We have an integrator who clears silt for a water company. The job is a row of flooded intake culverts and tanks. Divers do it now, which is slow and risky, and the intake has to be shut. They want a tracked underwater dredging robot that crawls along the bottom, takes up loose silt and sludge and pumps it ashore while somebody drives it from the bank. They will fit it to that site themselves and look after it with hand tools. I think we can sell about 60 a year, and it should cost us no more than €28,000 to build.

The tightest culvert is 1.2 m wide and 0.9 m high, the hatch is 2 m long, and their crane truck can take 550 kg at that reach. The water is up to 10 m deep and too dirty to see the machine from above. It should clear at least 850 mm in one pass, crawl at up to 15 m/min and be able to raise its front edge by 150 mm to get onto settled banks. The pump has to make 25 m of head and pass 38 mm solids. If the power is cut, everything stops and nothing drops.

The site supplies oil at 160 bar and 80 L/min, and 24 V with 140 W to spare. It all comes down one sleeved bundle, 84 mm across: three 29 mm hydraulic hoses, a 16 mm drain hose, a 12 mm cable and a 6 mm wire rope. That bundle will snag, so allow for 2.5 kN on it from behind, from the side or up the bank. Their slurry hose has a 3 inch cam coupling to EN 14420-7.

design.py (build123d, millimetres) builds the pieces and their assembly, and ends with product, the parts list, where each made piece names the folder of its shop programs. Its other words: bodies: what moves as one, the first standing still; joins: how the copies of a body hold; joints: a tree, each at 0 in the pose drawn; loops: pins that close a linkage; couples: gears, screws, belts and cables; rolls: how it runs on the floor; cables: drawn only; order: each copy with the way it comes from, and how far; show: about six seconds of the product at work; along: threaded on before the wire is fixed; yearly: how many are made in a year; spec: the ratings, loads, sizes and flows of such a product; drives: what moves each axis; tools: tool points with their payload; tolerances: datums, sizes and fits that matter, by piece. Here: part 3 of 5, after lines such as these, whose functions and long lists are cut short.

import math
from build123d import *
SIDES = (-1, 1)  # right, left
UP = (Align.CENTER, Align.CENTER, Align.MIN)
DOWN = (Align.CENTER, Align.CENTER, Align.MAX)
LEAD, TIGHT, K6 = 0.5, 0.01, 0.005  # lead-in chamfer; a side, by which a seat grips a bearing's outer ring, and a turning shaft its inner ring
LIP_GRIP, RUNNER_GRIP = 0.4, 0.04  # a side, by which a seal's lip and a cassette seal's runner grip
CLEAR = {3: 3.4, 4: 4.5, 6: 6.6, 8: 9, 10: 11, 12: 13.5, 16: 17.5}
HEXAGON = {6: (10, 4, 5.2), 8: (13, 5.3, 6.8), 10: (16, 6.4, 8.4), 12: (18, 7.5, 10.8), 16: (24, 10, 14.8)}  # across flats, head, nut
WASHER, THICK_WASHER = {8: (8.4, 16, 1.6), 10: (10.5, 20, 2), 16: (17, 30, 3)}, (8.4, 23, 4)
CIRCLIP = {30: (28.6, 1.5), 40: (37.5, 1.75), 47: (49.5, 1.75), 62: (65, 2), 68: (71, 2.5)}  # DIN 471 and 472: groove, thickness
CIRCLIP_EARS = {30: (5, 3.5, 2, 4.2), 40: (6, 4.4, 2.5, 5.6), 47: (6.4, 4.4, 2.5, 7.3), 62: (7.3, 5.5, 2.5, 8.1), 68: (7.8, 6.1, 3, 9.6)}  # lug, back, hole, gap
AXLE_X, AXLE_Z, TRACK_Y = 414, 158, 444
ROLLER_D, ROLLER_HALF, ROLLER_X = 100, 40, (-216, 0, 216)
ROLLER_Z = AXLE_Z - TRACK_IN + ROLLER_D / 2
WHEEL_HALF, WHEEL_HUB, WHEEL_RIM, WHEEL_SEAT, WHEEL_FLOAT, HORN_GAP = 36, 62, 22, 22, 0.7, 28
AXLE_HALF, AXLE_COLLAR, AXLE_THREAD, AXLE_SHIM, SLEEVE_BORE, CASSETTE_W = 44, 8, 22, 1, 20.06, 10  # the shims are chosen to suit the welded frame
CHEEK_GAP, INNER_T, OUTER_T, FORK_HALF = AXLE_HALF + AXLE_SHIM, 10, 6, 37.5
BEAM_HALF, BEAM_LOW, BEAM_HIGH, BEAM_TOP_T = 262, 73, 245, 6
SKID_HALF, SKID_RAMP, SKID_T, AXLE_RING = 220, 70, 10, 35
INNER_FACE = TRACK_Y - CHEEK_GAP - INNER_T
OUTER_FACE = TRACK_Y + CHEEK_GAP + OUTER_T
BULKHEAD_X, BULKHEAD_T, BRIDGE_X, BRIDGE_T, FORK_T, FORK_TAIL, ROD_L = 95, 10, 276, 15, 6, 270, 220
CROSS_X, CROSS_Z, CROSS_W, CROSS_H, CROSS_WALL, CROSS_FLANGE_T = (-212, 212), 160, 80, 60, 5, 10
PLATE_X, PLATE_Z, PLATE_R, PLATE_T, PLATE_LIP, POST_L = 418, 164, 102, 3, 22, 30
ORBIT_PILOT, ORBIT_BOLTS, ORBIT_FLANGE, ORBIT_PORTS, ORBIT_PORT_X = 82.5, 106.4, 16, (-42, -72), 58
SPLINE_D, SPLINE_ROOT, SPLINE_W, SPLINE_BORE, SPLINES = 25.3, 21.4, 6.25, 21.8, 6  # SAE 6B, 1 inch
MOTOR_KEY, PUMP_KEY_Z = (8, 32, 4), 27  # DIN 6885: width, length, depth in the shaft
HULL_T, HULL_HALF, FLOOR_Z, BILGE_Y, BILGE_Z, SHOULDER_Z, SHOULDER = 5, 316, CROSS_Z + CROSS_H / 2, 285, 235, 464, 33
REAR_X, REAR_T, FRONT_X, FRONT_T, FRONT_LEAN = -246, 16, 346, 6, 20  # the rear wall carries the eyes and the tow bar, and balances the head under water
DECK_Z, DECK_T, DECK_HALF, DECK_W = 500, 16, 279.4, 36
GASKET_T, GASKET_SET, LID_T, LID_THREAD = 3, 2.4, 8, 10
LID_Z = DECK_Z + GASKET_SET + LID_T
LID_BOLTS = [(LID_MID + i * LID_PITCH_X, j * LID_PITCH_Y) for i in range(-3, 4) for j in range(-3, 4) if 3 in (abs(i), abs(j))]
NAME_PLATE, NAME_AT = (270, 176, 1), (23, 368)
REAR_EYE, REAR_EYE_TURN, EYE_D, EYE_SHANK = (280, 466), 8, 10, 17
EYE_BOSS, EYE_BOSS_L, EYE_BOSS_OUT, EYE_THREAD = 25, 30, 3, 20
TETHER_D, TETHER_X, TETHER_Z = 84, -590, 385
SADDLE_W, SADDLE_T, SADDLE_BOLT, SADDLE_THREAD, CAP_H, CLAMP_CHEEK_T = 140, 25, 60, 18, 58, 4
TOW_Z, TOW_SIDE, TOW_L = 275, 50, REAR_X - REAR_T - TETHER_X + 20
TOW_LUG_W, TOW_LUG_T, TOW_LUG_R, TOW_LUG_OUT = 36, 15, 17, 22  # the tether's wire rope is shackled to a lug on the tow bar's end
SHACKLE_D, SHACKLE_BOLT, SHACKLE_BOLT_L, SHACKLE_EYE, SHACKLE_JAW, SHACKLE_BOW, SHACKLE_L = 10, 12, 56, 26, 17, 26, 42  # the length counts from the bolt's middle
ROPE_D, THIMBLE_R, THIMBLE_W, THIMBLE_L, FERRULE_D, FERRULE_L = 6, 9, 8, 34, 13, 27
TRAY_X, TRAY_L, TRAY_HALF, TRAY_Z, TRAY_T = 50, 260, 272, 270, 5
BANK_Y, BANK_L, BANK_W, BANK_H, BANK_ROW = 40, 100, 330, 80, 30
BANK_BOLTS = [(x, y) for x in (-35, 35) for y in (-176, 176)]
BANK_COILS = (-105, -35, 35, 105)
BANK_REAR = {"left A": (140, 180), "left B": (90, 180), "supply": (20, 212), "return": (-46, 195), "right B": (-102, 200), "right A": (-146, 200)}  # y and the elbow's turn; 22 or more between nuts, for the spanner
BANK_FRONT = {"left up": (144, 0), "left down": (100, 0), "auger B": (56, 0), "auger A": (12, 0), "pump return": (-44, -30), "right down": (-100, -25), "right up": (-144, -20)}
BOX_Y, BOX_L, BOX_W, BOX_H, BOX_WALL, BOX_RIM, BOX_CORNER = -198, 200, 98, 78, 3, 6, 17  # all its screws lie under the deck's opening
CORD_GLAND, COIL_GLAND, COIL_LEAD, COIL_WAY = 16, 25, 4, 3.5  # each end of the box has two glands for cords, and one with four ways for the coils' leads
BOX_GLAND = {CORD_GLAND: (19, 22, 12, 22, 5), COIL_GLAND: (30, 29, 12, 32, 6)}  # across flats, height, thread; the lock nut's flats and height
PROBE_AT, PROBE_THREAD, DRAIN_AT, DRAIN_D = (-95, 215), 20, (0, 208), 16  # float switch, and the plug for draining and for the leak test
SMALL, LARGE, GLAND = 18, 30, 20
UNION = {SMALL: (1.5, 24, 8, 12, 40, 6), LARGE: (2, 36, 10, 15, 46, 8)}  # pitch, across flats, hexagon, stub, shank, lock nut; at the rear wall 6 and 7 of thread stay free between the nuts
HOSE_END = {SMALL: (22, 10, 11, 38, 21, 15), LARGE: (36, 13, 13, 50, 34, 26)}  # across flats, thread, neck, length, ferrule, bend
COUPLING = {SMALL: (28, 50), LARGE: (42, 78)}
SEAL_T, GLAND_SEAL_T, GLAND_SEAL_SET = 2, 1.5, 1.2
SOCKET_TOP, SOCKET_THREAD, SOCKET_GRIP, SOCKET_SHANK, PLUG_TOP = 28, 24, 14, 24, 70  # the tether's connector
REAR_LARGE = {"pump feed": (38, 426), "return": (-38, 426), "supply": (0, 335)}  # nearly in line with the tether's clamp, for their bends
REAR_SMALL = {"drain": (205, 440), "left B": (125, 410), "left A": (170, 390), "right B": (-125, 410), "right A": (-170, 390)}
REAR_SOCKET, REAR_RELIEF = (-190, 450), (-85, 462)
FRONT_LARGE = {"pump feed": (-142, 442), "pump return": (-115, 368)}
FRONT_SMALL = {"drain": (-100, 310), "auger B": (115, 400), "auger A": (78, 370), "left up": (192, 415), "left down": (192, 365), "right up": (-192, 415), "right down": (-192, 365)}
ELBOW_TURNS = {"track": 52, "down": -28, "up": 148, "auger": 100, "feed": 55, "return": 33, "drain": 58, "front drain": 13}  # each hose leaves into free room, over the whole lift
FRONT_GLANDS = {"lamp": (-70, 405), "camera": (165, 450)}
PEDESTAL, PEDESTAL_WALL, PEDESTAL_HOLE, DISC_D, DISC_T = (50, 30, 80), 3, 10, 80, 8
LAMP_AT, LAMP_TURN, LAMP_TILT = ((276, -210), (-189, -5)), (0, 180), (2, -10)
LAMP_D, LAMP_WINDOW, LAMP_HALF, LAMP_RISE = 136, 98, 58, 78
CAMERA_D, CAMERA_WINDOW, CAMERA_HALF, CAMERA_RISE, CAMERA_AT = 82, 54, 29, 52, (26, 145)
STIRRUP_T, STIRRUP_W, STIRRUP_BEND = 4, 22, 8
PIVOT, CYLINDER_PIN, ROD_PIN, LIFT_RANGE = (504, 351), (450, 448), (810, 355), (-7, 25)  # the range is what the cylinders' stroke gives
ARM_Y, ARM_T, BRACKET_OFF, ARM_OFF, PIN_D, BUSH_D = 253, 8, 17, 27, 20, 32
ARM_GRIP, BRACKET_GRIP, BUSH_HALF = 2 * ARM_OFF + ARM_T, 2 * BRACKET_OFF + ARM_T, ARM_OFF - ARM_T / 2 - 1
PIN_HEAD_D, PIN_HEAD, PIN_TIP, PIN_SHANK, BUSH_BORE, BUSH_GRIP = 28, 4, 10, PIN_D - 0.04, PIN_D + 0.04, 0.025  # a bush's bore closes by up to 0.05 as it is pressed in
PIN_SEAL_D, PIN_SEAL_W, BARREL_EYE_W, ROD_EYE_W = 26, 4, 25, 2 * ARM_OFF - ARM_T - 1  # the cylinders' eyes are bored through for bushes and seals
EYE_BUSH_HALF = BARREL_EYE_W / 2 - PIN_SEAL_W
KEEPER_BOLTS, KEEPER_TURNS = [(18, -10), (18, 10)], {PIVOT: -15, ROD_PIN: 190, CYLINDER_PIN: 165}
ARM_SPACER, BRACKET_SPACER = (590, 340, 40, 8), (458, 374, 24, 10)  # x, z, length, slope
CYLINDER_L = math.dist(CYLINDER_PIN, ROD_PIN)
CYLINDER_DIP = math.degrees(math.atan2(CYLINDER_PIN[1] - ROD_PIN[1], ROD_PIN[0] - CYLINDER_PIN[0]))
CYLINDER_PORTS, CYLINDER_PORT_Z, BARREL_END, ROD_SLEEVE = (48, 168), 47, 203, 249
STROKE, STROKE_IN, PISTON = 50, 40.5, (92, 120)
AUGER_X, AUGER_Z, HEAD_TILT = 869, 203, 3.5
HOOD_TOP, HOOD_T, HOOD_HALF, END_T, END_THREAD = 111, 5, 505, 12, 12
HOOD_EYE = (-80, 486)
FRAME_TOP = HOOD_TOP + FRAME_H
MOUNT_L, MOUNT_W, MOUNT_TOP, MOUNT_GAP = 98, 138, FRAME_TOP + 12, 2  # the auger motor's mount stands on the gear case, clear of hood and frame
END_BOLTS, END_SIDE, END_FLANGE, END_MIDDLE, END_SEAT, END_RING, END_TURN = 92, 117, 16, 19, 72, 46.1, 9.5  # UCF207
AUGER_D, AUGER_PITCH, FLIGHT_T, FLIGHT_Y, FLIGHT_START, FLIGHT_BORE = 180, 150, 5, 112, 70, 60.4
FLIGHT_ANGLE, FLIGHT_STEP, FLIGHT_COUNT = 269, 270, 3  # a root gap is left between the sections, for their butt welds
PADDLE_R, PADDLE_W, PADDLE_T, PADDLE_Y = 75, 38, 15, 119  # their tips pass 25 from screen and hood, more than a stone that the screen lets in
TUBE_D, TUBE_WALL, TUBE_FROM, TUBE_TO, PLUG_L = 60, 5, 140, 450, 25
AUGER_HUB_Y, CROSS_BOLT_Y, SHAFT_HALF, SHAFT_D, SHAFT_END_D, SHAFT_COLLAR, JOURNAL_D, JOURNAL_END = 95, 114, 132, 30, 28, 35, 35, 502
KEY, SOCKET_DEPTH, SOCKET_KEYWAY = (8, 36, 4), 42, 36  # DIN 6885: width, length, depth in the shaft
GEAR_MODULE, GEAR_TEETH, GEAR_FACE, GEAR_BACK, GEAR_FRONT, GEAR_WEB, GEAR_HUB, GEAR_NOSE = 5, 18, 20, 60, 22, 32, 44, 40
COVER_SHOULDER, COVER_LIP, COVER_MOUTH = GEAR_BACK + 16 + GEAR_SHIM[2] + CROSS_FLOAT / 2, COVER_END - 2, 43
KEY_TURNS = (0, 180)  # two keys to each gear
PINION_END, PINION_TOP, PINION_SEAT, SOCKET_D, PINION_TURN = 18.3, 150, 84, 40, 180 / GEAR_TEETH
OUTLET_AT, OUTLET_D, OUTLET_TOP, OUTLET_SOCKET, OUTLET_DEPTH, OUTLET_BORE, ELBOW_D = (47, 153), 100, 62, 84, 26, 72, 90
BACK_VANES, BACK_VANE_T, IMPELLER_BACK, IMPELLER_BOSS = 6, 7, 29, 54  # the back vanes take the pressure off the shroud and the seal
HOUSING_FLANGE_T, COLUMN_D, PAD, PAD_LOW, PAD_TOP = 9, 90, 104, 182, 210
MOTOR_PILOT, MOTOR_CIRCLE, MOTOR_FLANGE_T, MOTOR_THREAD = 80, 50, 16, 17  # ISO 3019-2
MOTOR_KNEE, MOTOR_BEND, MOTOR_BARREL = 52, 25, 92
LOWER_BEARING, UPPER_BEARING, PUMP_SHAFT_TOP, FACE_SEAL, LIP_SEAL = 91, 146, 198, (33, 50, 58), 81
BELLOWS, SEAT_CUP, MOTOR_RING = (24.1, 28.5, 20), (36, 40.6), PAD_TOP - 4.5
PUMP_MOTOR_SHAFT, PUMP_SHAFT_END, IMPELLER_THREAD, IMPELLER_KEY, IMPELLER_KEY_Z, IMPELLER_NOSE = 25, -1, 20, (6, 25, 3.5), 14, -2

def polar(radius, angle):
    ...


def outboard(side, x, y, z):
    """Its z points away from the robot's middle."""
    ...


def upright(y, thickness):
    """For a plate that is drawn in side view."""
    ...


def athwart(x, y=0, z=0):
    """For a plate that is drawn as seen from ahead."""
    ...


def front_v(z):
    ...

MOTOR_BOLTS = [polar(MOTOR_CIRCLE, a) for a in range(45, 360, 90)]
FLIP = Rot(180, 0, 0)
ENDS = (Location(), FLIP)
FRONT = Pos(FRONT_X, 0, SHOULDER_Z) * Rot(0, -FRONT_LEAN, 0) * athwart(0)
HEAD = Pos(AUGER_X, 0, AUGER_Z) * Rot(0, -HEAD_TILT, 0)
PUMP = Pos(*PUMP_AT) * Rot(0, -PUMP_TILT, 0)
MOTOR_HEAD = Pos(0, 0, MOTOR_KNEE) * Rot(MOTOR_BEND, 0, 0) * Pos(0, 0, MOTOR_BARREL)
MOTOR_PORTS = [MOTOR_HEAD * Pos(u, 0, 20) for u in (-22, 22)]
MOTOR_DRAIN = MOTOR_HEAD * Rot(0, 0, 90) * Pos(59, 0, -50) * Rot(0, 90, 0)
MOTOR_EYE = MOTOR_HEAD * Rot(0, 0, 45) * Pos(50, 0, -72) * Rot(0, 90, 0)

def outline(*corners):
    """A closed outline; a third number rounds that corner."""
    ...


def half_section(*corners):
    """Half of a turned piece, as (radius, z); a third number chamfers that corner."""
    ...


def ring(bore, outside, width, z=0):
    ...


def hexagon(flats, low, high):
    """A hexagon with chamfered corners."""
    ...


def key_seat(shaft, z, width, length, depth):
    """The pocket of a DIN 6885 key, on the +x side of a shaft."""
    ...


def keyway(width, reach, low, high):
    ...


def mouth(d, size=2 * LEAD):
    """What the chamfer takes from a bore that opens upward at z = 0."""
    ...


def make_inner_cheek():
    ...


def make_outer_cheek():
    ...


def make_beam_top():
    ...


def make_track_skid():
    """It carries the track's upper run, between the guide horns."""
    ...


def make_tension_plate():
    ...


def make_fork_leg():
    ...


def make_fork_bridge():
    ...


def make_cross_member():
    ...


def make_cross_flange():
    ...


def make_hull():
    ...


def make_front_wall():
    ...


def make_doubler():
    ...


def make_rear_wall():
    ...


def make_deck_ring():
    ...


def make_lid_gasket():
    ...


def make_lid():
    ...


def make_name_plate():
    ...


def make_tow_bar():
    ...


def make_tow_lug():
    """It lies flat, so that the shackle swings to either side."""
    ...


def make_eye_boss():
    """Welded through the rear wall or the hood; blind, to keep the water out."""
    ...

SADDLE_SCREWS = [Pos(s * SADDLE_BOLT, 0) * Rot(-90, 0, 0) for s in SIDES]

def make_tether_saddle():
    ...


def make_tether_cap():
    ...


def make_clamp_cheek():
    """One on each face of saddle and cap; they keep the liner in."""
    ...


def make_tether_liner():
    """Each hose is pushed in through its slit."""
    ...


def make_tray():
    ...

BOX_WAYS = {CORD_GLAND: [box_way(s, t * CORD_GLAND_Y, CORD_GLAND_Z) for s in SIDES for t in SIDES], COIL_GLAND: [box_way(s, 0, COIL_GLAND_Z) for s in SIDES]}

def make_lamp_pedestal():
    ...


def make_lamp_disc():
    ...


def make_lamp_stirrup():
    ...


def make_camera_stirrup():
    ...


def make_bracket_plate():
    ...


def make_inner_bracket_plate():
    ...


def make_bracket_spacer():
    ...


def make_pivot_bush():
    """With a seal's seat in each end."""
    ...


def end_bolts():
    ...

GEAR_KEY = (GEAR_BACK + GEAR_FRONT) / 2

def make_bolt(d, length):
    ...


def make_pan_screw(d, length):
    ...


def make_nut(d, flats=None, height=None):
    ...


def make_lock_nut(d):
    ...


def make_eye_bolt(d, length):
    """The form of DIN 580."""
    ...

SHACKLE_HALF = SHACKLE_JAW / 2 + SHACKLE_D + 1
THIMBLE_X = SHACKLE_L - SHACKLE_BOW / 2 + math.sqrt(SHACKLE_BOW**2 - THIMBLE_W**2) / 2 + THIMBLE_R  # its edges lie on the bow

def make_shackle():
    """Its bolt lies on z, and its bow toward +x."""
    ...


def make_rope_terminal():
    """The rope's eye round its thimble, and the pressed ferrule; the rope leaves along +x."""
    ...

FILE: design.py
def make_shaft_circlip(d):
    (groove, t), (lug, back, hole, gap) = CIRCLIP[d], CIRCLIP_EARS[d]
    inner, across = groove / 2, gap / 2 + hole
    with BuildPart() as clip:
        with BuildSketch() as flat:
            with Locations((0, 0.2 * back)):
                Circle(inner + 0.8 * back)
            with Locations((-across, -0.6 * inner), (across, -0.6 * inner)):
                Rectangle(2 * hole, inner + lug, align=(Align.CENTER, Align.MAX))
            Circle(inner + lug, mode=Mode.INTERSECT)
            Circle(inner, mode=Mode.SUBTRACT)
            Rectangle(gap, inner + 2 * lug, align=(Align.CENTER, Align.MAX), mode=Mode.SUBTRACT)
            fillet(flat.vertices(), 0.15 * back)
            with Locations(*[(s * across, -math.sqrt((inner + lug - hole) ** 2 - across**2)) for s in SIDES]):
                Circle(hole / 2, mode=Mode.SUBTRACT)
        extrude(amount=t)
    return clip.part


def make_bore_circlip(d):
    (groove, t), (lug, back, hole, gap) = CIRCLIP[d], CIRCLIP_EARS[d]
    outer = groove / 2
    reach, across = outer - lug + hole, gap / 2 + hole
    turn = math.asin(across / reach)
    with BuildPart() as clip:
        with BuildSketch() as flat:
            Circle(outer + back)
            with Locations((0, -0.2 * back)):
                Circle(outer - 0.8 * back, mode=Mode.SUBTRACT)
            with Locations(Rot(0, 0, math.degrees(turn)) * Pos(-gap / 4, -outer)):
                Rectangle(2 * hole + gap / 2, 2 * lug)
            mirror(about=Plane.YZ)
            Circle(outer, mode=Mode.INTERSECT)
            Rectangle(gap, 2 * outer, align=(Align.CENTER, Align.MAX), mode=Mode.SUBTRACT)
            fillet(flat.vertices(), 0.2 * back)
            with Locations(*[(s * across, -reach * math.cos(turn)) for s in SIDES]):
                Circle(hole / 2, mode=Mode.SUBTRACT)
        extrude(amount=t)
    return clip.part


def make_key(width, height, length):
    with BuildPart() as key:
        with BuildSketch():
            SlotOverall(length, width)
        extrude(amount=height)
        chamfer(key.faces().sort_by(Axis.Z)[0].edges() + key.faces().sort_by(Axis.Z)[-1].edges(), 0.5 if width > 8 else 0.3)
    return key.part


def keyed(shaft, depth, z):
    """A key's place, on the +x side of a shaft."""
    return Pos(shaft / 2 - depth, 0, z) * Rot(0, 90, 0)


def bearing_rings(bore, outside, width):
    middle = round(bore + 0.32 * (outside - bore), 1)
    sections = (((bore / 2, 0, 1), (middle / 2, 0), (middle / 2, width), (bore / 2, width, 1)), ((middle / 2 + 0.05, 0), (outside / 2, 0, 1), (outside / 2, width, 1), (middle / 2 + 0.05, width)))
    return [Solid.revolve(half_section(*corners), 360, Axis.Z) for corners in sections]


def make_lip_seal(d, outside):
    """Type AS, 7 wide; its closed back is at z = 7."""
    r, big = d / 2, (outside + LIP_GRIP) / 2
    with BuildPart() as seal:
        revolve(half_section((big, 0), (big, 7, 0.5), (r + 1.5, 7), (r, 6.6), (r, 6.2), (r + 1.5, 5), (r - LIP_GRIP, 2), (r + 1.6, 0.4), (r + 2.6, 1), (r + 2.6, 5), (big - 2, 5), (big - 2, 0)), Axis.Z)
    return seal.part


def make_pin_seal():
    """Type G. Its back is at z = 0 and its lip faces the water, so that old grease can leave."""
    r, big = PIN_D / 2, (PIN_SEAL_D + LIP_GRIP) / 2
    with BuildPart() as seal:
        revolve(half_section((r + 0.5, 0), (big, 0, LEAD), (big, PIN_SEAL_W), (big - 1.2, PIN_SEAL_W), (big - 1.2, 1.5), (r + 1.3, 1.5), (r + 0.6, PIN_SEAL_W - 0.2), (r - LIP_GRIP, PIN_SEAL_W - 0.6)), Axis.Z)
    return seal.part


def cassette_seal(d, outside):
    """Case and runner. Three lips run inside, on the unit's own hardened runner, whose flange faces the mud at z = 10; all is drawn as it is before fitting."""
    r, big, flange = d / 2, outside / 2, CASSETTE_W - 1.2
    lips = [corner for z in (7, 4.5, 2) for corner in ((r + 2.5, z + 1), (r + 1.5 - LIP_GRIP, z), (r + 2.5, z - 1))]
    case = ((r + 3, 0), (big + LIP_GRIP / 2, 0, LEAD), (big + LIP_GRIP / 2, CASSETTE_W), (big - 2, CASSETTE_W), (big - 2, flange - 0.05), (r + 2.5, flange - 0.05), *lips)
    runner = ((r - RUNNER_GRIP, 0, LEAD), (r + 1.5, 0), (r + 1.5, flange), (big - 2.5, flange), (big - 2.5, CASSETTE_W), (r - RUNNER_GRIP, CASSETTE_W, LEAD))
    return [Solid.revolve(half_section(*corners), 360, Axis.Z) for corners in (case, runner)]


def make_o_ring(bore):
    with BuildPart() as o_ring:
        Torus(bore / 2 + 1.25, 1.25)
    return o_ring.part


def make_face_seal():
    """The turning half, with its spring, from the impeller's back to the seat; its bellows lie between it and the shaft."""
    low, face = IMPELLER_BACK, FACE_SEAL[1]
    coils = [(r, z + k * 4) for k in range(2) for r, z in ((18, FACE_SEAL[0]), (20.5, FACE_SEAL[0] + 2))]
    with BuildPart() as seal:
        revolve(half_section((BELLOWS[1] / 2, low), (20, low), (20, low + 3), *coils, (21, face - 9), (21, face - 2), (17, face - 2), (17, face), (BELLOWS[1] / 2, face)), Axis.Z)
    return seal.part


def nipple(size):
    """A port's adapter; its tip is at z = 0."""
    _, flats, high, stub, _, _ = UNION[size]
    with BuildPart(mode=Mode.PRIVATE) as part:
        Cylinder(size / 2, stub, align=DOWN)
        add(hexagon(flats, -stub - high - 1, -stub))
    return part.part


def orbit_ports():
    return [Pos(ORBIT_PORT_X + 14, 0, z) * Rot(0, 90, 0) for z in ORBIT_PORTS]


def shaft_room(d):
    return Solid.revolve(half_section((0, -30.1), (d / 2 + 10.1, -30.1), (d / 2 + 10.1, -13.9), (d / 2 + 2.03, -13.9), (d / 2 + 2.03, 10), (0, 10)), 360, Axis.Z)


def orbit_motor(length, shaft):
    waist = -78
    with BuildPart() as motor:
        with BuildSketch():
            with GridLocations(0, ORBIT_BOLTS, 1, 2):
                Circle(13)
            add(outline((0, 66), (-30, 38), (-30, -38), (0, -66), (30, -38), (30, 38)))
            Circle(47)
        extrude(amount=-ORBIT_FLANGE)
        revolve(half_section((0, 6), (ORBIT_PILOT / 2, 6, 1), (ORBIT_PILOT / 2, -ORBIT_FLANGE), (39, -22), (39, waist + 12), (46.5, waist + 6), (46.5, waist - 8), (45.5, waist - 8), (45.5, waist - 9), (47.5, waist - 9),
                             (47.5, 14 - length), (46.5, 14 - length), (46.5, 13 - length), (47.5, 13 - length), (47.5, -length, 2), (0, -length)), Axis.Z)
        with Locations((ORBIT_PORT_X - 22, 0, sum(ORBIT_PORTS) / 2)):
            Box(32, 40, 60)
        revolve(Rot(0, 0, 195) * half_section((38, -30), (39.6, -30), (39.6, -58), (38, -58)), Axis.Z, 50)  # rating plate
        add([port * nipple(SMALL) for port in orbit_ports()])
        add([Pos(*polar(35, 360 * k / 7)) * hexagon(13, -length - 6, 1 - length) for k in range(7)] + [hexagon(17, -length - 4, 1 - length)])
        with GridLocations(0, ORBIT_BOLTS, 1, 2):
            Cylinder(CLEAR[12] / 2, ORBIT_FLANGE, align=DOWN, mode=Mode.SUBTRACT)
        add(shaft_room(shaft), mode=Mode.SUBTRACT)
    return motor.part


def motor_shaft(d, length, key, key_z, tapped=0):
    shoulder = 14 if tapped else 10
    with BuildPart() as shaft:
        revolve(half_section((0, -30), (d / 2 + 10, -30), (d / 2 + 10, -14), (d / 2 + 2, -14), (d / 2 + 2, shoulder), (d / 2, shoulder), (d / 2, length, 1), (0, length)), Axis.Z)
        add(key_seat(d, key_z, *key), mode=Mode.SUBTRACT)
        if tapped:
            with Locations((0, 0, length)):
                Cylinder(tapped / 2, 22, align=DOWN, mode=Mode.SUBTRACT)
    return shaft.part


def splined_shaft(length):
    with BuildPart() as shaft:
        revolve(half_section((0, -30), (22.5, -30), (22.5, -14), (14.5, -14), (14.5, 10), (SPLINE_D / 2, 10), (SPLINE_D / 2, length, 1), (0, length)), Axis.Z)
        with BuildSketch(Plane.XY.offset(15)):
            Circle(SPLINE_D)
            Circle(SPLINE_ROOT / 2, mode=Mode.SUBTRACT)
            with PolarLocations(SPLINE_ROOT / 2, SPLINES):
                Rectangle(8, SPLINE_W, mode=Mode.SUBTRACT)
        extrude(amount=length, mode=Mode.SUBTRACT)
    return shaft.part


def make_pump_motor():
    with BuildPart() as motor:
        with BuildSketch():
            RectangleRounded(PAD, PAD, 10)
        extrude(amount=MOTOR_FLANGE_T)
        revolve(half_section((0, -8), (MOTOR_PILOT / 2, -8, 1), (MOTOR_PILOT / 2, MOTOR_KNEE), (0, MOTOR_KNEE)), Axis.Z)
        with Locations((0, 0, MOTOR_KNEE)):
            Sphere(42)
        with Locations(MOTOR_HEAD):
            with Locations((0, 0, -30)):
                Cylinder(41, MOTOR_BARREL - 30, align=DOWN)
                Cylinder(44, 10, align=DOWN)
            with Locations((0, 0, -2)):
                Box(86, 46, 29, align=DOWN)
            with Locations((0, 0, -30)):
                Cone(42, 39, 5, align=UP)
            with Locations(*[Pos(x, 0, -30) * Rot(0, 0, 90 * s) for x in (-20, -4, 12) for s in SIDES]):  # ribs of the port block
                add(extrude(Plane.XZ * outline((20, 0), (36, 0), (34, 6), (23, 23), (20, 23)), 2.5, both=True, mode=Mode.PRIVATE))
            with Locations((0, 0, -2)):  # the pad of the main ports
                Box(80, 40, 2, align=UP)
            with Locations(*[Pos(s * 43, 0, -17) * Rot(0, 90 * s, 0) for s in SIDES]):  # plugs of the side ports
                Cylinder(13, 5, align=UP)
                Cylinder(5, 5, align=UP, mode=Mode.SUBTRACT)
        with Locations(MOTOR_EYE, MOTOR_HEAD * Pos(0, -44, -70) * Rot(90, 0, 0)):
            Cylinder(11, 16, align=DOWN)
            Cylinder(4, 14, align=DOWN, mode=Mode.SUBTRACT)
        add([port * Rot(0, 0, 30) * nipple(LARGE) for port in MOTOR_PORTS] + [MOTOR_DRAIN * nipple(SMALL)])
        with Locations(*MOTOR_BOLTS):
            Cylinder(CLEAR[8] / 2, MOTOR_FLANGE_T, align=UP, mode=Mode.SUBTRACT)
        add(FLIP * shaft_room(PUMP_MOTOR_SHAFT), mode=Mode.SUBTRACT)
    return motor.part


def make_mitre_gear():
    """Straight teeth, 20 degrees; the cone's tip is at the origin and the hub lies toward +z."""
    r = GEAR_MODULE * GEAR_TEETH / 2
    cone = r * math.sqrt(2)  # also the pitch radius of the spur gear on the back cone
    base = cone * math.cos(math.radians(20))
    involute = lambda a: math.tan(a) - a

    def flank(height, side, shrink):
        at = cone + height
        half = (math.pi * GEAR_MODULE / 4 - 0.2) / cone + involute(math.radians(20)) - involute(math.acos(min(base / at, 1)))
        return Vector(*polar(at / math.sqrt(2), side * math.degrees(half) * math.sqrt(2)), r - height / math.sqrt(2)) * shrink

    def section(shrink):
        heights = [GEAR_MODULE * k for k in (-1.6, -0.75, -0.3, 0.1, 0.55, 1)]
        heel = Plane(Vector(r, 0, r) * shrink, z_dir=(1, 0, 1))
        points = [flank(h, 1, shrink) for h in heights] + [flank(h, -1, shrink) for h in heights[::-1]]
        return Face(Wire.make_polygon([p * (cone * shrink / p.dot(heel.z_dir)) for p in points]))

    toe, root = 1 - GEAR_FACE / cone, 1.25 * GEAR_MODULE / math.sqrt(2)
    with BuildPart() as gear:
        revolve(half_section((SHAFT_D / 2, GEAR_FRONT), (GEAR_NOSE / 2, GEAR_FRONT, 1), (GEAR_NOSE / 2, GEAR_WEB), ((r - root) * toe - 2, GEAR_WEB), ((r - root) * toe, (r + root) * toe), (r - root, r + root), (r - root - 3, r + root + 3),
                             (GEAR_HUB / 2, r + root + 3), (GEAR_HUB / 2, GEAR_BACK, 2), (SHAFT_D / 2, GEAR_BACK)), Axis.Z)
        tooth = Solid.make_loft([section(1).outer_wire(), section(toe).outer_wire()], ruled=True)
        add([Rot(0, 0, 360 * k / GEAR_TEETH) * tooth for k in range(GEAR_TEETH)])
        add([Rot(0, 0, turn) * keyway(KEY[0], SHAFT_D / 2 + 3.3, 0, GEAR_BACK) for turn in KEY_TURNS], mode=Mode.SUBTRACT)
    return gear.part


def make_flange_unit_housing():
    with BuildPart() as housing:
        with BuildSketch():
            RectangleRounded(END_SIDE, END_SIDE, (END_SIDE - END_BOLTS) / 2)
        extrude(amount=END_FLANGE)
        fillet(housing.edges().group_by(Axis.Z)[-1], 1.5)
        with Locations((0, 0, END_FLANGE)):
            Cone(44.5, 41.4, 18, align=UP)
        with Locations(Pos(0, 0, 26) * Rot(0, 0, -90) * Rot(0, 90, 0)):  # grease nipple
            Cylinder(3.5, 49, align=UP)
            Cylinder(2.2, 53, align=UP)
        with Locations((0, 0, END_MIDDLE)):
            Sphere(END_SEAT / 2 + 0.05, mode=Mode.SUBTRACT)
        Box(END_SEAT + 0.1, 20.6, END_MIDDLE, align=UP, mode=Mode.SUBTRACT)
        Cylinder(0.42 * END_SIDE, 0.7 * END_FLANGE, mode=Mode.SUBTRACT)
        with GridLocations(END_BOLTS, END_BOLTS, 2, 2):
            Cylinder(7, 3 * END_FLANGE, mode=Mode.SUBTRACT)
    return housing.part


def make_flange_unit_outer_ring():
    with BuildPart() as outer:
        Sphere(END_SEAT / 2)
        Cylinder(END_SEAT, 20, mode=Mode.INTERSECT)
        Cylinder(END_RING / 2 + 0.05, 20, mode=Mode.SUBTRACT)
        with Locations((0, 0, -10), (0, 0, 10)):
            Cylinder(0.2 * END_RING + 0.3 * END_SEAT, 2.4, mode=Mode.SUBTRACT)
    return outer.part


def make_flange_unit_inner_ring():
    with BuildPart() as inner:
        Cylinder(END_RING / 2, 42.9, align=UP)
        chamfer(inner.edges().filter_by(GeomType.CIRCLE), 0.6)
        Cylinder(JOURNAL_D / 2, 130, mode=Mode.SUBTRACT)
        for turn in (-100, 20):  # grub screws
            side = Pos(0, 0, 35.9) * Rot(0, 0, turn) * Pos(END_RING / 2, 0, 0) * Rot(0, 90, 0)
            with Locations(side):
                Cylinder(4, 1.6, mode=Mode.SUBTRACT)
            with BuildSketch(Plane(side)):
                RegularPolygon(2, 6, major_radius=False)
            extrude(amount=-3, mode=Mode.SUBTRACT)
    return inner.part


def cylinder_ports():
    return [Pos(x, 0, CYLINDER_PORT_Z) for x in CYLINDER_PORTS]


def make_cylinder_barrel():
    back, front = PISTON[0] - STROKE_IN, PISTON[1] + STROKE - STROKE_IN
    with BuildPart() as barrel:
        revolve(Rot(0, 90, 0) * half_section((0, 28), (25, 28, 3), (25, BARREL_END - 45), (27.5, BARREL_END - 45), (27.5, BARREL_END, 2), (0, BARREL_END)), Axis.X)
        Cylinder(19, BARREL_EYE_W, rotation=(90, 0, 0))
        Box(30, BARREL_EYE_W, 30, align=(Align.MIN, Align.CENTER, Align.CENTER))
        with Locations(*[(x, 0, 0) for x in CYLINDER_PORTS]):
            Cylinder(11, CYLINDER_PORT_Z - 18, align=UP)
        with Locations((sum(CYLINDER_PORTS) / 2, 0, 0)):  # the check valves, and their ways from the ports
            Box(66, 36, 50, align=UP)
            Box(CYLINDER_PORTS[1] - CYLINDER_PORTS[0], 20, 28, align=UP)
        add([port * nipple(SMALL) for port in cylinder_ports()])
        Cylinder(PIN_SEAL_D / 2, BARREL_EYE_W, rotation=(90, 0, 0), mode=Mode.SUBTRACT)
        add([outboard(s, 0, BARREL_EYE_W / 2, 0) * mouth(PIN_SEAL_D, LEAD) for s in SIDES], mode=Mode.SUBTRACT)
        revolve(Rot(0, 90, 0) * half_section((0, back), (20, back), (20, front), (12.53, front), (12.53, BARREL_END), (0, BARREL_END)), Axis.X, mode=Mode.SUBTRACT)
    return barrel.part


def make_cylinder_rod():
    with BuildPart() as rod:
        revolve(Rot(0, 90, 0) * half_section((0, PISTON[0]), (19.97, PISTON[0]), (19.97, PISTON[1]), (12.5, PISTON[1]), (12.5, ROD_SLEEVE), (10, ROD_SLEEVE), (10, ROD_SLEEVE + 26), (0, ROD_SLEEVE + 26)), Axis.X)
    return rod.part


def make_rod_end():
    with BuildPart() as end:
        revolve(Rot(0, 90, 0) * half_section((10, ROD_SLEEVE), (21, ROD_SLEEVE, 2), (21, ROD_SLEEVE + 42), (17, ROD_SLEEVE + 52), (17, ROD_SLEEVE + 64), (15.5, ROD_SLEEVE + 65), (15, CYLINDER_L - 14), (0, CYLINDER_L - 14), (0, ROD_SLEEVE + 30), (10, ROD_SLEEVE + 30)), Axis.X)
        with Locations(Pos(CYLINDER_L, 0, 0) * Rot(90, 0, 0)):
            Cylinder(24, ROD_EYE_W)
            Cylinder(PIN_SEAL_D / 2, ROD_EYE_W, mode=Mode.SUBTRACT)
        add([outboard(s, CYLINDER_L, ROD_EYE_W / 2, 0) * mouth(PIN_SEAL_D, LEAD) for s in SIDES], mode=Mode.SUBTRACT)
        with Locations(*[Rot(turn, 0, 0) * Pos(ROD_SLEEVE + 24, 0, 20) for turn in range(0, 360, 60)]):  # flats for the spanner
            Box(48, 20, 2, align=UP, mode=Mode.SUBTRACT)
    return end.part


def make_union(size):
    """z = 0 is the wall's outside."""
    _, flats, high, stub, long, _ = UNION[size]
    with BuildPart() as union:
        revolve(half_section((0.28 * size, SEAL_T - long), (size / 2, SEAL_T - long, 1), (size / 2, SEAL_T + high + stub, 1), (0.28 * size, SEAL_T + high + stub)), Axis.Z)
        add(Pos(0, 0, SEAL_T) * make_nut(size - 1, flats, high))
    return union.part

def hose_tail(size, bent):
    """Where the hose leaves its end fitting, along z."""
    _, _, neck, length, _, bend = HOSE_END[size]
    return Pos(bend + length - neck, 0, neck + bend) * Rot(0, 90, 0) if bent else Pos(0, 0, length)


def make_hose_end(size, bent):
    """Swivel nut, stem and crimped ferrule; z = 0 is the tip of the nipple that it screws onto."""
    flats, thread, neck, length, ferrule, bend = HOSE_END[size]
    with BuildPart() as end:
        add(hexagon(flats, -thread, neck - 6))
        Cylinder(0.36 * size, neck, align=UP)
        if bent:
            with BuildSketch(Plane.XY.offset(neck)):
                Circle(0.36 * size)
            revolve(axis=Axis((bend, 0, neck), (0, 1, 0)), revolution_arc=90)
        with Locations(hose_tail(size, bent)):
            Cylinder(ferrule / 2, length - neck, align=DOWN)
        Cylinder(size / 2, thread, align=DOWN, mode=Mode.SUBTRACT)
    return end.part


def make_coupling(size):
    d, length = COUPLING[size]
    flats, thread = HOSE_END[size][:2]
    with BuildPart() as coupling:
        add([hexagon(flats, -thread, 8), hexagon(flats, length - thread - 14, length - thread - 2)])
        revolve(half_section((0, 0), (0.36 * d, 0), (0.36 * d, 12), (d / 2, 12, 1), (d / 2, length - thread - 18, 1), (0.36 * d, length - thread - 18), (0.36 * d, length - thread - 4), (size / 2, length - thread - 4), (size / 2, length, 1), (0, length)), Axis.Z)
        Cylinder(size / 2, thread, align=DOWN, mode=Mode.SUBTRACT)
        Cylinder(0.28 * size, length, align=UP, mode=Mode.SUBTRACT)
    return coupling.part


def make_gland():
    with BuildPart() as gland:
        add([hexagon(24, 0, 5), hexagon(24, 9, 19)])
        revolve(half_section((0, -19), (GLAND / 2, -19, 1), (GLAND / 2, 19), (8, 24), (0, 24)), Axis.Z)
        Cylinder(6.1, 60, mode=Mode.SUBTRACT)
    return gland.part


COIL_WAYS = [(u, v) for v in (COIL_WAY, -COIL_WAY) for u in (COIL_WAY, -COIL_WAY)]


def make_box_gland(size, d, holes):
    """Body, seal and dome nut are drawn as one; z = 0 lies on its sealing washer."""
    flats, high, long, _, _ = BOX_GLAND[size]
    with BuildPart() as gland:
        add([hexagon(flats, 0, 0.2 * high), hexagon(flats, 0.25 * high, 0.65 * high)])
        revolve(half_section((0, -long), (size / 2, -long, 0.7), (size / 2, high, 2), (0, high)), Axis.Z)
        with Locations(*holes):
            Cylinder(d / 2, 2 * high, mode=Mode.SUBTRACT)
    return gland.part


def make_tether_socket():
    with BuildPart() as socket:
        add(hexagon(27, 0, 8))
        revolve(half_section((0, -SOCKET_SHANK), (GLAND / 2, -SOCKET_SHANK, 1), (GLAND / 2, 1), (SOCKET_THREAD / 2, 1), (SOCKET_THREAD / 2, SOCKET_TOP, 1), (0, SOCKET_TOP)), Axis.Z)
    return socket.part


def make_relief_valve():
    """Its cap is pulled to let the pressure out before the lid is undone."""
    with BuildPart() as valve:
        add(hexagon(27, 0, 8))
        revolve(half_section((0, -SOCKET_SHANK), (GLAND / 2, -SOCKET_SHANK, 1), (GLAND / 2, 1), (11, 1), (11, 20), (14, 20), (14, 26, 2), (0, 26)), Axis.Z)
    return valve.part


def make_tether_plug():
    """With its locking sleeve and the cable's moulded boot."""
    low = SOCKET_TOP - SOCKET_GRIP
    with BuildPart() as plug:
        revolve(half_section((SOCKET_THREAD / 2, low), (16, low, 1), (16, SOCKET_TOP + 16, 2), (10, SOCKET_TOP + 16), (7, PLUG_TOP), (0, PLUG_TOP), (0, SOCKET_TOP), (SOCKET_THREAD / 2, SOCKET_TOP)), Axis.Z)
    return plug.part


def bank_ports():
    rows = [(-BANK_ROW, BANK_REAR), (BANK_ROW, BANK_FRONT)]
    size = lambda name: LARGE if name in ("supply", "return", "pump return") else SMALL
    return {name: (Pos(x, y, BANK_H + sum(UNION[size(name)][2:4])) * Rot(0, 0, turn), size(name)) for x, row in rows for name, (y, turn) in row.items()}


def make_valve_bank():
    with BuildPart() as bank:
        Box(BANK_L, BANK_W, BANK_H, align=UP)
        Box(BANK_L, BANK_W + 44, 10, align=UP)
        with Locations(*[(s * (BANK_L / 2 + 30), y, 28) for s in SIDES for y in BANK_COILS]):
            Cylinder(21, 60, rotation=(0, 90, 0))
            with Locations((0, 0, 18)):
                Box(28, 28, 24, align=UP)
        add([place * nipple(size) for place, size in bank_ports().values()])
        with Locations(*BANK_BOLTS):
            Cylinder(CLEAR[8] / 2, 10, align=UP, mode=Mode.SUBTRACT)
    return bank.part


def make_leak_probe():
    """A float in a guard tube, just over the floor: oil lifts it as well as water."""
    with BuildPart() as probe:
        add(hexagon(24, 0, 6))
        revolve(half_section((0, -72), (9, -72), (9, -12), (PROBE_THREAD / 2, -12), (PROBE_THREAD / 2, 1), (6, 1), (6, 16), (0, 16)), Axis.Z)
    return probe.part


def led_places(window, count):
    """Three in the middle and nine round them, or six round a lens."""
    rows = ((0.135, 3, 90), (0.36, 9, 70)) if count == 12 else ((0, 1, 0), (0.33, 6, 0))
    return [polar(share * window, start + 360 * k / n) for share, n, start in rows for k in range(n)]


LAMP_GLANDS = [Pos(s * 18, 8, -58) * FLIP for s in SIDES]


def light_housing(skin, bezel, window, half, front):
    """The beam is along z; the stirrup's screws go in along x."""
    with BuildPart() as housing:
        revolve(half_section((0, skin[0][1]), *skin, (skin[-1][0], front - 10), (bezel / 2, front - 10, 1), (bezel / 2, front, 2), (window / 2, front, 1), (window / 2, front - 12), (0, front - 12)), Axis.Z)
        Cylinder(8, 2 * half, rotation=(0, 90, 0))
        with Locations(*[Pos(s * half, 0, 0) * Rot(0, 90 * s, 0) for s in SIDES]):
            Cylinder(3, 10, align=DOWN, mode=Mode.SUBTRACT)
        with Locations((0, 0, front)), PolarLocations((bezel + window) / 4, 6):
            Cylinder(3.5, 1.5, align=DOWN, mode=Mode.SUBTRACT)
            Cylinder(2.8, 1.5, align=DOWN)
    return housing.part


def make_lamp_housing():
    with BuildPart() as lamp:
        add(light_housing([(37, -46, 4), (39, -22), (52, -12), (56, 10)], LAMP_D, LAMP_WINDOW, LAMP_HALF, 40))
        add([place * hexagon(15, -13, 0) for place in LAMP_GLANDS])
    return lamp.part


def make_camera_housing():
    return light_housing([(25, -52, 3), (25, 9), (31, 14)], CAMERA_D, CAMERA_WINDOW, CAMERA_HALF, 30)


def light_face(window, count, z):
    with BuildPart() as face:
        with BuildSketch(Plane.XY.offset(z + 1)):
            Circle(window / 2)
            with Locations(*led_places(window, count)):
                Circle(0.09 * window, mode=Mode.SUBTRACT)
        extrude(amount=4)
    return face.part


def light_lenses(window, count, z):
    with BuildPart() as lenses:
        with Locations((0, 0, z)):
            Cylinder(window / 2, 1, align=UP)
        with Locations(*[(x, y, z + 1) for x, y in led_places(window, count)]):
            Cylinder(0.09 * window, 4, align=UP)
            with Locations((0, 0, 4)):
                Cone(0.08 * window, 0.035 * window, 2.5, align=UP)
    return lenses.part


CLAMP_LEVERS = [Rot(0, 0, turn) * Pos(58, 0, 38) for turn in (10, 190)]


def make_cam_coupler():
    """Type C, 3 inch; z = 0 on the volute's outlet."""
    with BuildPart() as coupler:
        revolve(half_section((46, 14), (53, 14, 1), (53, 21), (51, 22), (51, 54), (54, 55), (54, 62, 2), (41, 66),
                             (38, 70), (38, 104), (37, 105), (38, 107), (38, 134), (37, 135), (38, 137), (38, 166, 1), (34, 166), (34, 60), (36, 57), (46, 57)), Axis.Z)
        with Locations(*[Rot(0, 0, turn) * Pos(51.5, 0, 38) for turn in (100, 280)]):  # ribs between the rims
            Box(4, 4, 34)
        with Locations(*CLAMP_LEVERS):
            add(extrude(Plane.XZ * outline((-9, -19), (14, 0, 9), (-9, 19)), 12, both=True, mode=Mode.PRIVATE))
            Cylinder(3.5, 29, rotation=(90, 0, 0))
            Box(36, 12.2, 24, mode=Mode.SUBTRACT)
            with Locations((4, 0, 16)):
                Box(10, 12.2, 10, mode=Mode.SUBTRACT)
    return coupler.part


def make_clamp_lever():
    """Shut, with its cam in the adapter's groove."""
    with BuildPart() as arm:
        extrude(Plane.XZ * outline((7, -11.9, 3), (7, 40, 3), (0, 40, 3), (0, 11.9), (-10, 11.9, 2), (-10, 2), (-16.95, -2), (-16.95, -10), (-12, -11.9)), 6, both=True)
    return arm.part


# ---- where the copies stand ----
WHEELS = [outboard(s, x, TRACK_Y, z) for s in SIDES for x, z in ((AXLE_X, AXLE_Z), *((x, ROLLER_Z) for x in ROLLER_X))]
SPROCKETS = [outboard(s, -AXLE_X, TRACK_Y, AXLE_Z) for s in SIDES]
TRACK_MOTORS = [outboard(s, -AXLE_X, INNER_FACE, AXLE_Z) * Rot(0, 0, -90 * s) for s in SIDES]
TRACK_SHAFTS = [outboard(s, -AXLE_X, INNER_FACE, AXLE_Z) for s in SIDES]
CROSS_FLANGES = [outboard(s, x, INNER_FACE - CROSS_FLANGE_T, CROSS_Z) for s in SIDES for x in CROSS_X]
SIDE_PLATES = [Rot(0, 0, 90 + 90 * s) * Pos(0, -OUTER_FACE - POST_L, PLATE_Z) * Rot(90, 0, 0) for s in SIDES]
TRAY = Pos(TRAY_X, 0, TRAY_Z)
BANK, BOX = TRAY * Pos(0, BANK_Y), TRAY * Pos(0, BOX_Y)
LAMP_FEET = [Pos(*at, LID_Z + PEDESTAL[1] + DISC_T) * Rot(0, 0, turn + 90) for at, turn in zip(LAMP_AT, LAMP_TURN)]
LAMPS = [foot * Pos(0, 0, LAMP_RISE) * Rot(90 - tilt, 0, 0) for foot, tilt in zip(LAMP_FEET, LAMP_TILT)]
CAMERA_FOOT = HEAD * Pos(*CAMERA_AT, FRAME_TOP + DISC_T) * Rot(0, 0, 90)
CAMERA = CAMERA_FOOT * Pos(0, 0, CAMERA_RISE) * Rot(96, 0, 0)
TILT_SCREWS = [light * Pos(s * (half + STIRRUP_T), 0, 0) * Rot(0, 90 * s, 0) for light, half in ((LAMPS[0], LAMP_HALF), (LAMPS[1], LAMP_HALF), (CAMERA, CAMERA_HALF)) for s in SIDES]
CYLINDERS = [Pos(CYLINDER_PIN[0], s * ARM_Y, CYLINDER_PIN[1]) * Rot(0, CYLINDER_DIP, 0) for s in SIDES]


def pin_place(side, at, grip):
    """Under the pin's head; z points outboard, and x to the keeper."""
    u, w = polar(1, KEEPER_TURNS[at])
    return Location(Plane((at[0], side * (ARM_Y + grip / 2), at[1]), x_dir=(u, 0, w), z_dir=(0, side, 0)))


PIN_TABLE = [*((s, at, ARM_GRIP) for s in SIDES for at in (PIVOT, ROD_PIN)), *((s, CYLINDER_PIN, BRACKET_GRIP) for s in SIDES)]
PINS = [pin_place(*row) for row in PIN_TABLE]
KEEPERS = [place * FLIP * Pos(0, 0, grip) for place, (_, _, grip) in zip(PINS, PIN_TABLE)]
NIPPLES = [Location(Plane((x, s * (ARM_Y - grip / 2 - PIN_TIP), z), x_dir=(0, 0, 1), z_dir=(0, -s, 0))) for s, (x, z), grip in PIN_TABLE]  # the gun comes from above
PIVOT_BUSHES = [outboard(s, PIVOT[0], ARM_Y, PIVOT[1]) for s in SIDES]
BARREL_EYES, ROD_EYES = ([outboard(s, x, ARM_Y, z) for s in SIDES] for x, z in (CYLINDER_PIN, ROD_PIN))
EYE_BUSHES = [*BARREL_EYES, *(eye * end * Pos(0, 0, ROD_EYE_W / 2 - PIN_SEAL_W - EYE_BUSH_HALF) for eye in ROD_EYES for end in ENDS)]
PIN_SEALS = [eye * end * Pos(0, 0, half - PIN_SEAL_W) for eyes, half in ((PIVOT_BUSHES, BUSH_HALF), (BARREL_EYES, BARREL_EYE_W / 2), (ROD_EYES, ROD_EYE_W / 2)) for eye in eyes for end in ENDS]
BOX_GLANDS = {size: [BOX * place * Pos(0, 0, GLAND_SEAL_SET) for place in places] for size, places in BOX_WAYS.items()}
AUGER_HALVES = [HEAD * outboard(s, 0, 0, 0) for s in SIDES]
AUGER = AUGER_HALVES[1]
END_UNITS = [Pos(AUGER_X, s * HOOD_HALF, AUGER_Z) * Rot(0, END_TURN, 0) * Rot(90 * s, 0, 0) for s in SIDES]
END_BOLT_PLACES = [outboard(s, x, HOOD_HALF + END_T, z) for s in SIDES for x, z in end_bolts()]
AUGER_MOTOR = HEAD * Pos(0, 0, MOUNT_TOP) * FLIP
PUMP_MOTOR = PUMP * Pos(0, 0, PAD_TOP)
GEAR_KEYS = [shaft * Rot(0, 0, turn) * keyed(SHAFT_D, KEY[2], z) for shaft, z in ((AUGER, -GEAR_KEY), (HEAD * Rot(0, 0, PINION_TURN), GEAR_KEY)) for turn in KEY_TURNS]
PUMP_KEY = PUMP_MOTOR * FLIP * keyed(PUMP_MOTOR_SHAFT, MOTOR_KEY[2], PUMP_KEY_Z)
FLIGHTS = [[half * Pos(0, 0, FLIGHT_Y + k * AUGER_PITCH * FLIGHT_STEP / 360) * Rot(0, 0, s * (FLIGHT_START + k * FLIGHT_STEP)) for k in range(FLIGHT_COUNT)] for s, half in zip(SIDES, AUGER_HALVES)]
PADDLES = [half * Rot(0, 0, -90 * s) * Pos((TUBE_D / 2 + PADDLE_R) / 2, 0, PADDLE_Y) * Rot(90, 0, 0) for s, half in zip(SIDES, AUGER_HALVES)]
OUTLET = PUMP * Pos(*OUTLET_AT, OUTLET_TOP)
TETHER = athwart(TETHER_X, 0, TETHER_Z)
SHACKLE = Pos(REAR_X - REAR_T - TOW_L - TOW_LUG_OUT, 0, TOW_Z) * Rot(0, 0, 180)
ROPE_END = SHACKLE * Pos(THIMBLE_X + THIMBLE_L + FERRULE_L, 0) * Rot(0, 90, 0)
HOOD_EYES = [HEAD * Pos(HOOD_EYE[0], s * HOOD_EYE[1], HOOD_TOP + EYE_BOSS_OUT) for s in SIDES]


def rear_place(y, z):
    return Pos(REAR_X - REAR_T, y, z) * Rot(0, -90, 0)


def front_place(y, z):
    return FRONT * Pos(y, front_v(z), 2 * FRONT_T)


REAR_EYES = [rear_place(s * REAR_EYE[0], REAR_EYE[1]) * Pos(0, 0, EYE_BOSS_OUT) * Rot(0, 0, -REAR_EYE_TURN * s) for s in SIDES]
# each way through a wall: its place, its size and the wall's thickness
WAYS = {f"{wall} {name}": (place(*at), size, t) for wall, place, t, tables in (("rear", rear_place, REAR_T, (REAR_SMALL, REAR_LARGE)), ("front", front_place, 2 * FRONT_T, (FRONT_SMALL, FRONT_LARGE)))
        for table, size in zip(tables, (SMALL, LARGE)) for name, at in table.items()}
GLANDS = [(place * Pos(0, 0, GLAND_SEAL_SET), t + GLAND_SEAL_SET) for place, t in (*((front_place(*at), 2 * FRONT_T) for at in FRONT_GLANDS.values()), *((rear_place(*at), REAR_T) for at in (REAR_SOCKET, REAR_RELIEF)))]
SOCKET, RELIEF = GLANDS[2][0], GLANDS[3][0]
TETHER_LINES = ("rear drain", "rear pump feed", "rear return", "rear supply")


def union_tip(name):
    place, size, _ = WAYS[name]
    return place * Pos(0, 0, SEAL_T + sum(UNION[size][2:4]))


# each hose end: its place, its size, whether it is an elbow, and the body that carries it
FITTINGS = {}
for name, (place, size, _) in WAYS.items():
    FITTINGS[name] = (union_tip(name) * Pos(0, 0, COUPLING[size][1] * (name in TETHER_LINES)) * Rot(0, 0, ELBOW_TURNS.get(name, 0)), size, name in ELBOW_TURNS, "frame")
    FITTINGS[f"inner {name}"] = (place * Pos(0, 0, SEAL_T - UNION[size][4]) * FLIP, size, False, "frame")
for name, (place, size) in bank_ports().items():
    FITTINGS[f"bank {name}"] = (BANK * place, size, True, "frame")
for s, hand, motor, cylinder in zip(SIDES, ("right", "left"), TRACK_MOTORS, CYLINDERS):
    for way, port in zip("AB", orbit_ports()):
        FITTINGS[f"{hand} {way}"] = (motor * port * Rot(0, 0, -s * ELBOW_TURNS["track"]), SMALL, True, "frame")
    for way, port in zip(("down", "up"), cylinder_ports()):
        FITTINGS[f"{hand} {way}"] = (cylinder * port * Rot(0, 0, -s * ELBOW_TURNS[way]), SMALL, True, f"{hand} barrel")
for way, port in zip("AB", orbit_ports()):
    FITTINGS[f"auger {way}"] = (AUGER_MOTOR * port * Rot(0, 0, ELBOW_TURNS["auger"]), SMALL, True, "head")
for way, port in zip(("feed", "return"), MOTOR_PORTS):
    FITTINGS[f"pump {way}"] = (PUMP_MOTOR * port * Rot(0, 0, ELBOW_TURNS[way]), LARGE, True, "head")
FITTINGS["drain"] = (PUMP_MOTOR * MOTOR_DRAIN * Rot(0, 0, ELBOW_TURNS["drain"]), SMALL, True, "head")


def fittings(size, bent):
    return [name for name, f in FITTINGS.items() if f[1:3] == (size, bent)]


def ways(size):
    return [name for name, w in WAYS.items() if w[1] == size]


def gland_seal(size):
    return ring(size, size + 4, GLAND_SEAL_T, -(GLAND_SEAL_T + GLAND_SEAL_SET) / 2)


def copies(piece, places):
    return [place * piece for place in places]


if __name__ == "__main__":
    bolt_m8, bolt_m10, end_bolt, o_ring = make_bolt(8, 20), make_bolt(10, 25), make_bolt(12, 45), make_o_ring(174)
    wheel_inner, wheel_outer = bearing_rings(20, 47, 14)
    cross_inner, cross_outer = bearing_rings(30, 62, 16)
    pinion_inner, pinion_outer = bearing_rings(30, 62, 24)
    upper_inner, upper_outer = bearing_rings(40, 68, 15)
    lower_inner, lower_outer = bearing_rings(30, 62, 16)
    wheel_seal, wheel_runner = cassette_seal(25, 47)
    cover_seal, cover_runner = cassette_seal(SHAFT_END_D, 47)
    gear = make_mitre_gear()
    wheel_bearings = [wheel * end * Pos(0, 0, AXLE_COLLAR) for wheel in WHEELS for end in ENDS]
    cross_bearings = [half * Pos(0, 0, GEAR_BACK) for half in AUGER_HALVES]
    wheel_seals = [wheel * end * Pos(0, 0, WHEEL_HALF - LEAD - CASSETTE_W) for wheel in WHEELS for end in ENDS]
    cover_seals = [half * Pos(0, 0, COVER_LIP - CASSETTE_W) for half in AUGER_HALVES]
    box_nut = FLIP * Pos(0, 0, GLAND_SEAL_SET + BOX_WALL)
    tension_faces = [athwart(BULKHEAD_X + BULKHEAD_T / 2, s * TRACK_Y, AXLE_Z) * end * Pos(0, 0, BULKHEAD_T / 2) for s in SIDES for end in ENDS]
    assembly = Compound(children=[
        make_hull(),  # Hull-1
        FRONT * make_front_wall(),  # Front wall-1
        FRONT * Pos(0, 0, FRONT_T) * make_doubler(),  # Doubler-1
        athwart(REAR_X - REAR_T) * make_rear_wall(),  # Rear wall-1
        Pos(0, 0, DECK_Z) * make_deck_ring(),  # Deck ring-1
        TRAY * make_tray(),  # Tray-1
        *copies(make_nut(8), [BANK * Pos(x, y, -TRAY_T - HEXAGON[8][2]) for x, y in BANK_BOLTS]),  # Tray nut
        *copies(make_cross_member(), [outboard(1, x, 0, CROSS_Z) for x in CROSS_X]),  # Cross member
        *copies(make_cross_flange(), CROSS_FLANGES),  # Cross flange
        rear_place(0, TOW_Z) * make_tow_bar(),  # Tow bar-1
        TETHER * make_tether_saddle(),  # Tether saddle-1
        TETHER * make_tether_liner(),  # Tether liner-1
        TETHER * make_tether_cap(),  # Tether cap-1
        *copies(make_clamp_cheek(), [TETHER * Rot(0, 0, turn) * Pos(0, 0, z) for turn in (180, 0) for z in (-SADDLE_T / 2 - CLAMP_CHEEK_T, SADDLE_T / 2)]),  # Clamp cheek
        SHACKLE * make_tow_lug(),  # Tow lug-1
        SHACKLE * make_shackle(),  # Shackle-1
        SHACKLE * Pos(0, 0, SHACKLE_HALF) * make_bolt(SHACKLE_BOLT, SHACKLE_BOLT_L),  # Shackle bolt-1
        SHACKLE * FLIP * Pos(0, 0, SHACKLE_HALF) * make_lock_nut(SHACKLE_BOLT),  # Shackle nut-1
        SHACKLE * Pos(THIMBLE_X, 0) * make_rope_terminal(),  # Rope terminal-1
        *copies(make_bolt(8, 70), [TETHER * screw * Pos(0, 0, CAP_H) for screw in SADDLE_SCREWS]),  # Cap bolt, thread lock
        *copies(make_bracket_plate(), [upright(s * (ARM_Y + BRACKET_OFF), ARM_T) for s in SIDES]),  # Bracket plate
        *copies(make_inner_bracket_plate(), [upright(s * (ARM_Y - BRACKET_OFF), ARM_T) for s in SIDES]),  # Inner bracket plate
        *copies(make_bracket_spacer(), [Pos(BRACKET_SPACER[0], s * ARM_Y, BRACKET_SPACER[1]) * Rot(0, BRACKET_SPACER[3], 0) for s in SIDES]),  # Bracket spacer
        *copies(make_pivot_bush(), PIVOT_BUSHES),  # Pivot bush
        *copies(make_name_plate(), [outboard(s, NAME_AT[0], HULL_HALF, NAME_AT[1]) for s in SIDES]),  # Name plate
        Pos(0, 0, DECK_Z - (GASKET_T - GASKET_SET) / 2) * make_lid_gasket(),  # Lid gasket-1
        Pos(0, 0, LID_Z - LID_T) * make_lid(),  # Lid-1
        *copies(ring(*WASHER[8]), [Pos(x, y, LID_Z) for x, y in LID_BOLTS]),  # Lid washer
        *copies(bolt_m8, [Pos(x, y, LID_Z + WASHER[8][2]) for x, y in LID_BOLTS]),  # Lid bolt
        *copies(make_lamp_pedestal(), [Pos(*at, LID_Z + PEDESTAL[1] / 2) * Rot(90, 0, 0) for at in LAMP_AT]),  # Lamp pedestal
        *copies(make_lamp_disc(), [foot * Pos(0, 0, -DISC_T) for foot in LAMP_FEET]),  # Lamp disc
        *copies(make_lamp_stirrup(), LAMP_FEET),  # Lamp stirrup
        *copies(make_lamp_housing(), LAMPS),  # Lamp housing
        *copies(light_lenses(LAMP_WINDOW, 12, 28), LAMPS),  # Lamp lenses
        *copies(light_face(LAMP_WINDOW, 12, 28), LAMPS),  # Lamp face
        CAMERA_FOOT * make_camera_stirrup(),  # Camera stirrup-1
        CAMERA * make_camera_housing(),  # Camera housing-1
        CAMERA * light_lenses(CAMERA_WINDOW, 7, 18),  # Camera lenses-1
        CAMERA * light_face(CAMERA_WINDOW, 7, 18),  # Camera face-1
        *copies(make_bolt(8, 12), [foot * Pos(0, 0, STIRRUP_T) for foot in (*LAMP_FEET, CAMERA_FOOT)]),  # Stirrup bolt, thread lock
        *copies(make_pan_screw(6, 12), TILT_SCREWS),  # Tilt screw, thread lock
        *copies(make_eye_boss(), REAR_EYES + HOOD_EYES),  # Eye boss
        *copies(make_eye_bolt(EYE_D, EYE_SHANK), REAR_EYES),  # Rear eye, thread lock
        *copies(make_eye_bolt(EYE_D, EYE_SHANK), HOOD_EYES),  # Head eye, thread lock
        PUMP_MOTOR * MOTOR_EYE * make_eye_bolt(8, 13),  # Motor eye, thread lock-1
        *copies(make_inner_cheek(), [upright(s * (INNER_FACE + INNER_T / 2), INNER_T) for s in SIDES]),  # Inner cheek
        *copies(make_outer_cheek(), [upright(s * (OUTER_FACE - OUTER_T / 2), OUTER_T) for s in SIDES]),  # Outer cheek
        *copies(make_beam_top(), [Pos(0, s * TRACK_Y, BEAM_HIGH - 2 * BEAM_TOP_T) for s in SIDES]),  # Beam top
        *copies(make_track_skid(), [upright(s * TRACK_Y, SKID_T) for s in SIDES]),  # Track skid
        *copies(make_tension_plate(), [athwart(BULKHEAD_X, s * TRACK_Y, AXLE_Z) for s in SIDES]),  # Tension plate
        *copies(make_fork_bridge(), [athwart(BRIDGE_X, s * TRACK_Y, AXLE_Z) for s in SIDES]),  # Fork bridge
        *copies(make_fork_leg(), [Pos(AXLE_X, 0, AXLE_Z) * upright(s * TRACK_Y + t * (FORK_HALF + FORK_T / 2), FORK_T) for s in SIDES for t in SIDES]),  # Fork leg
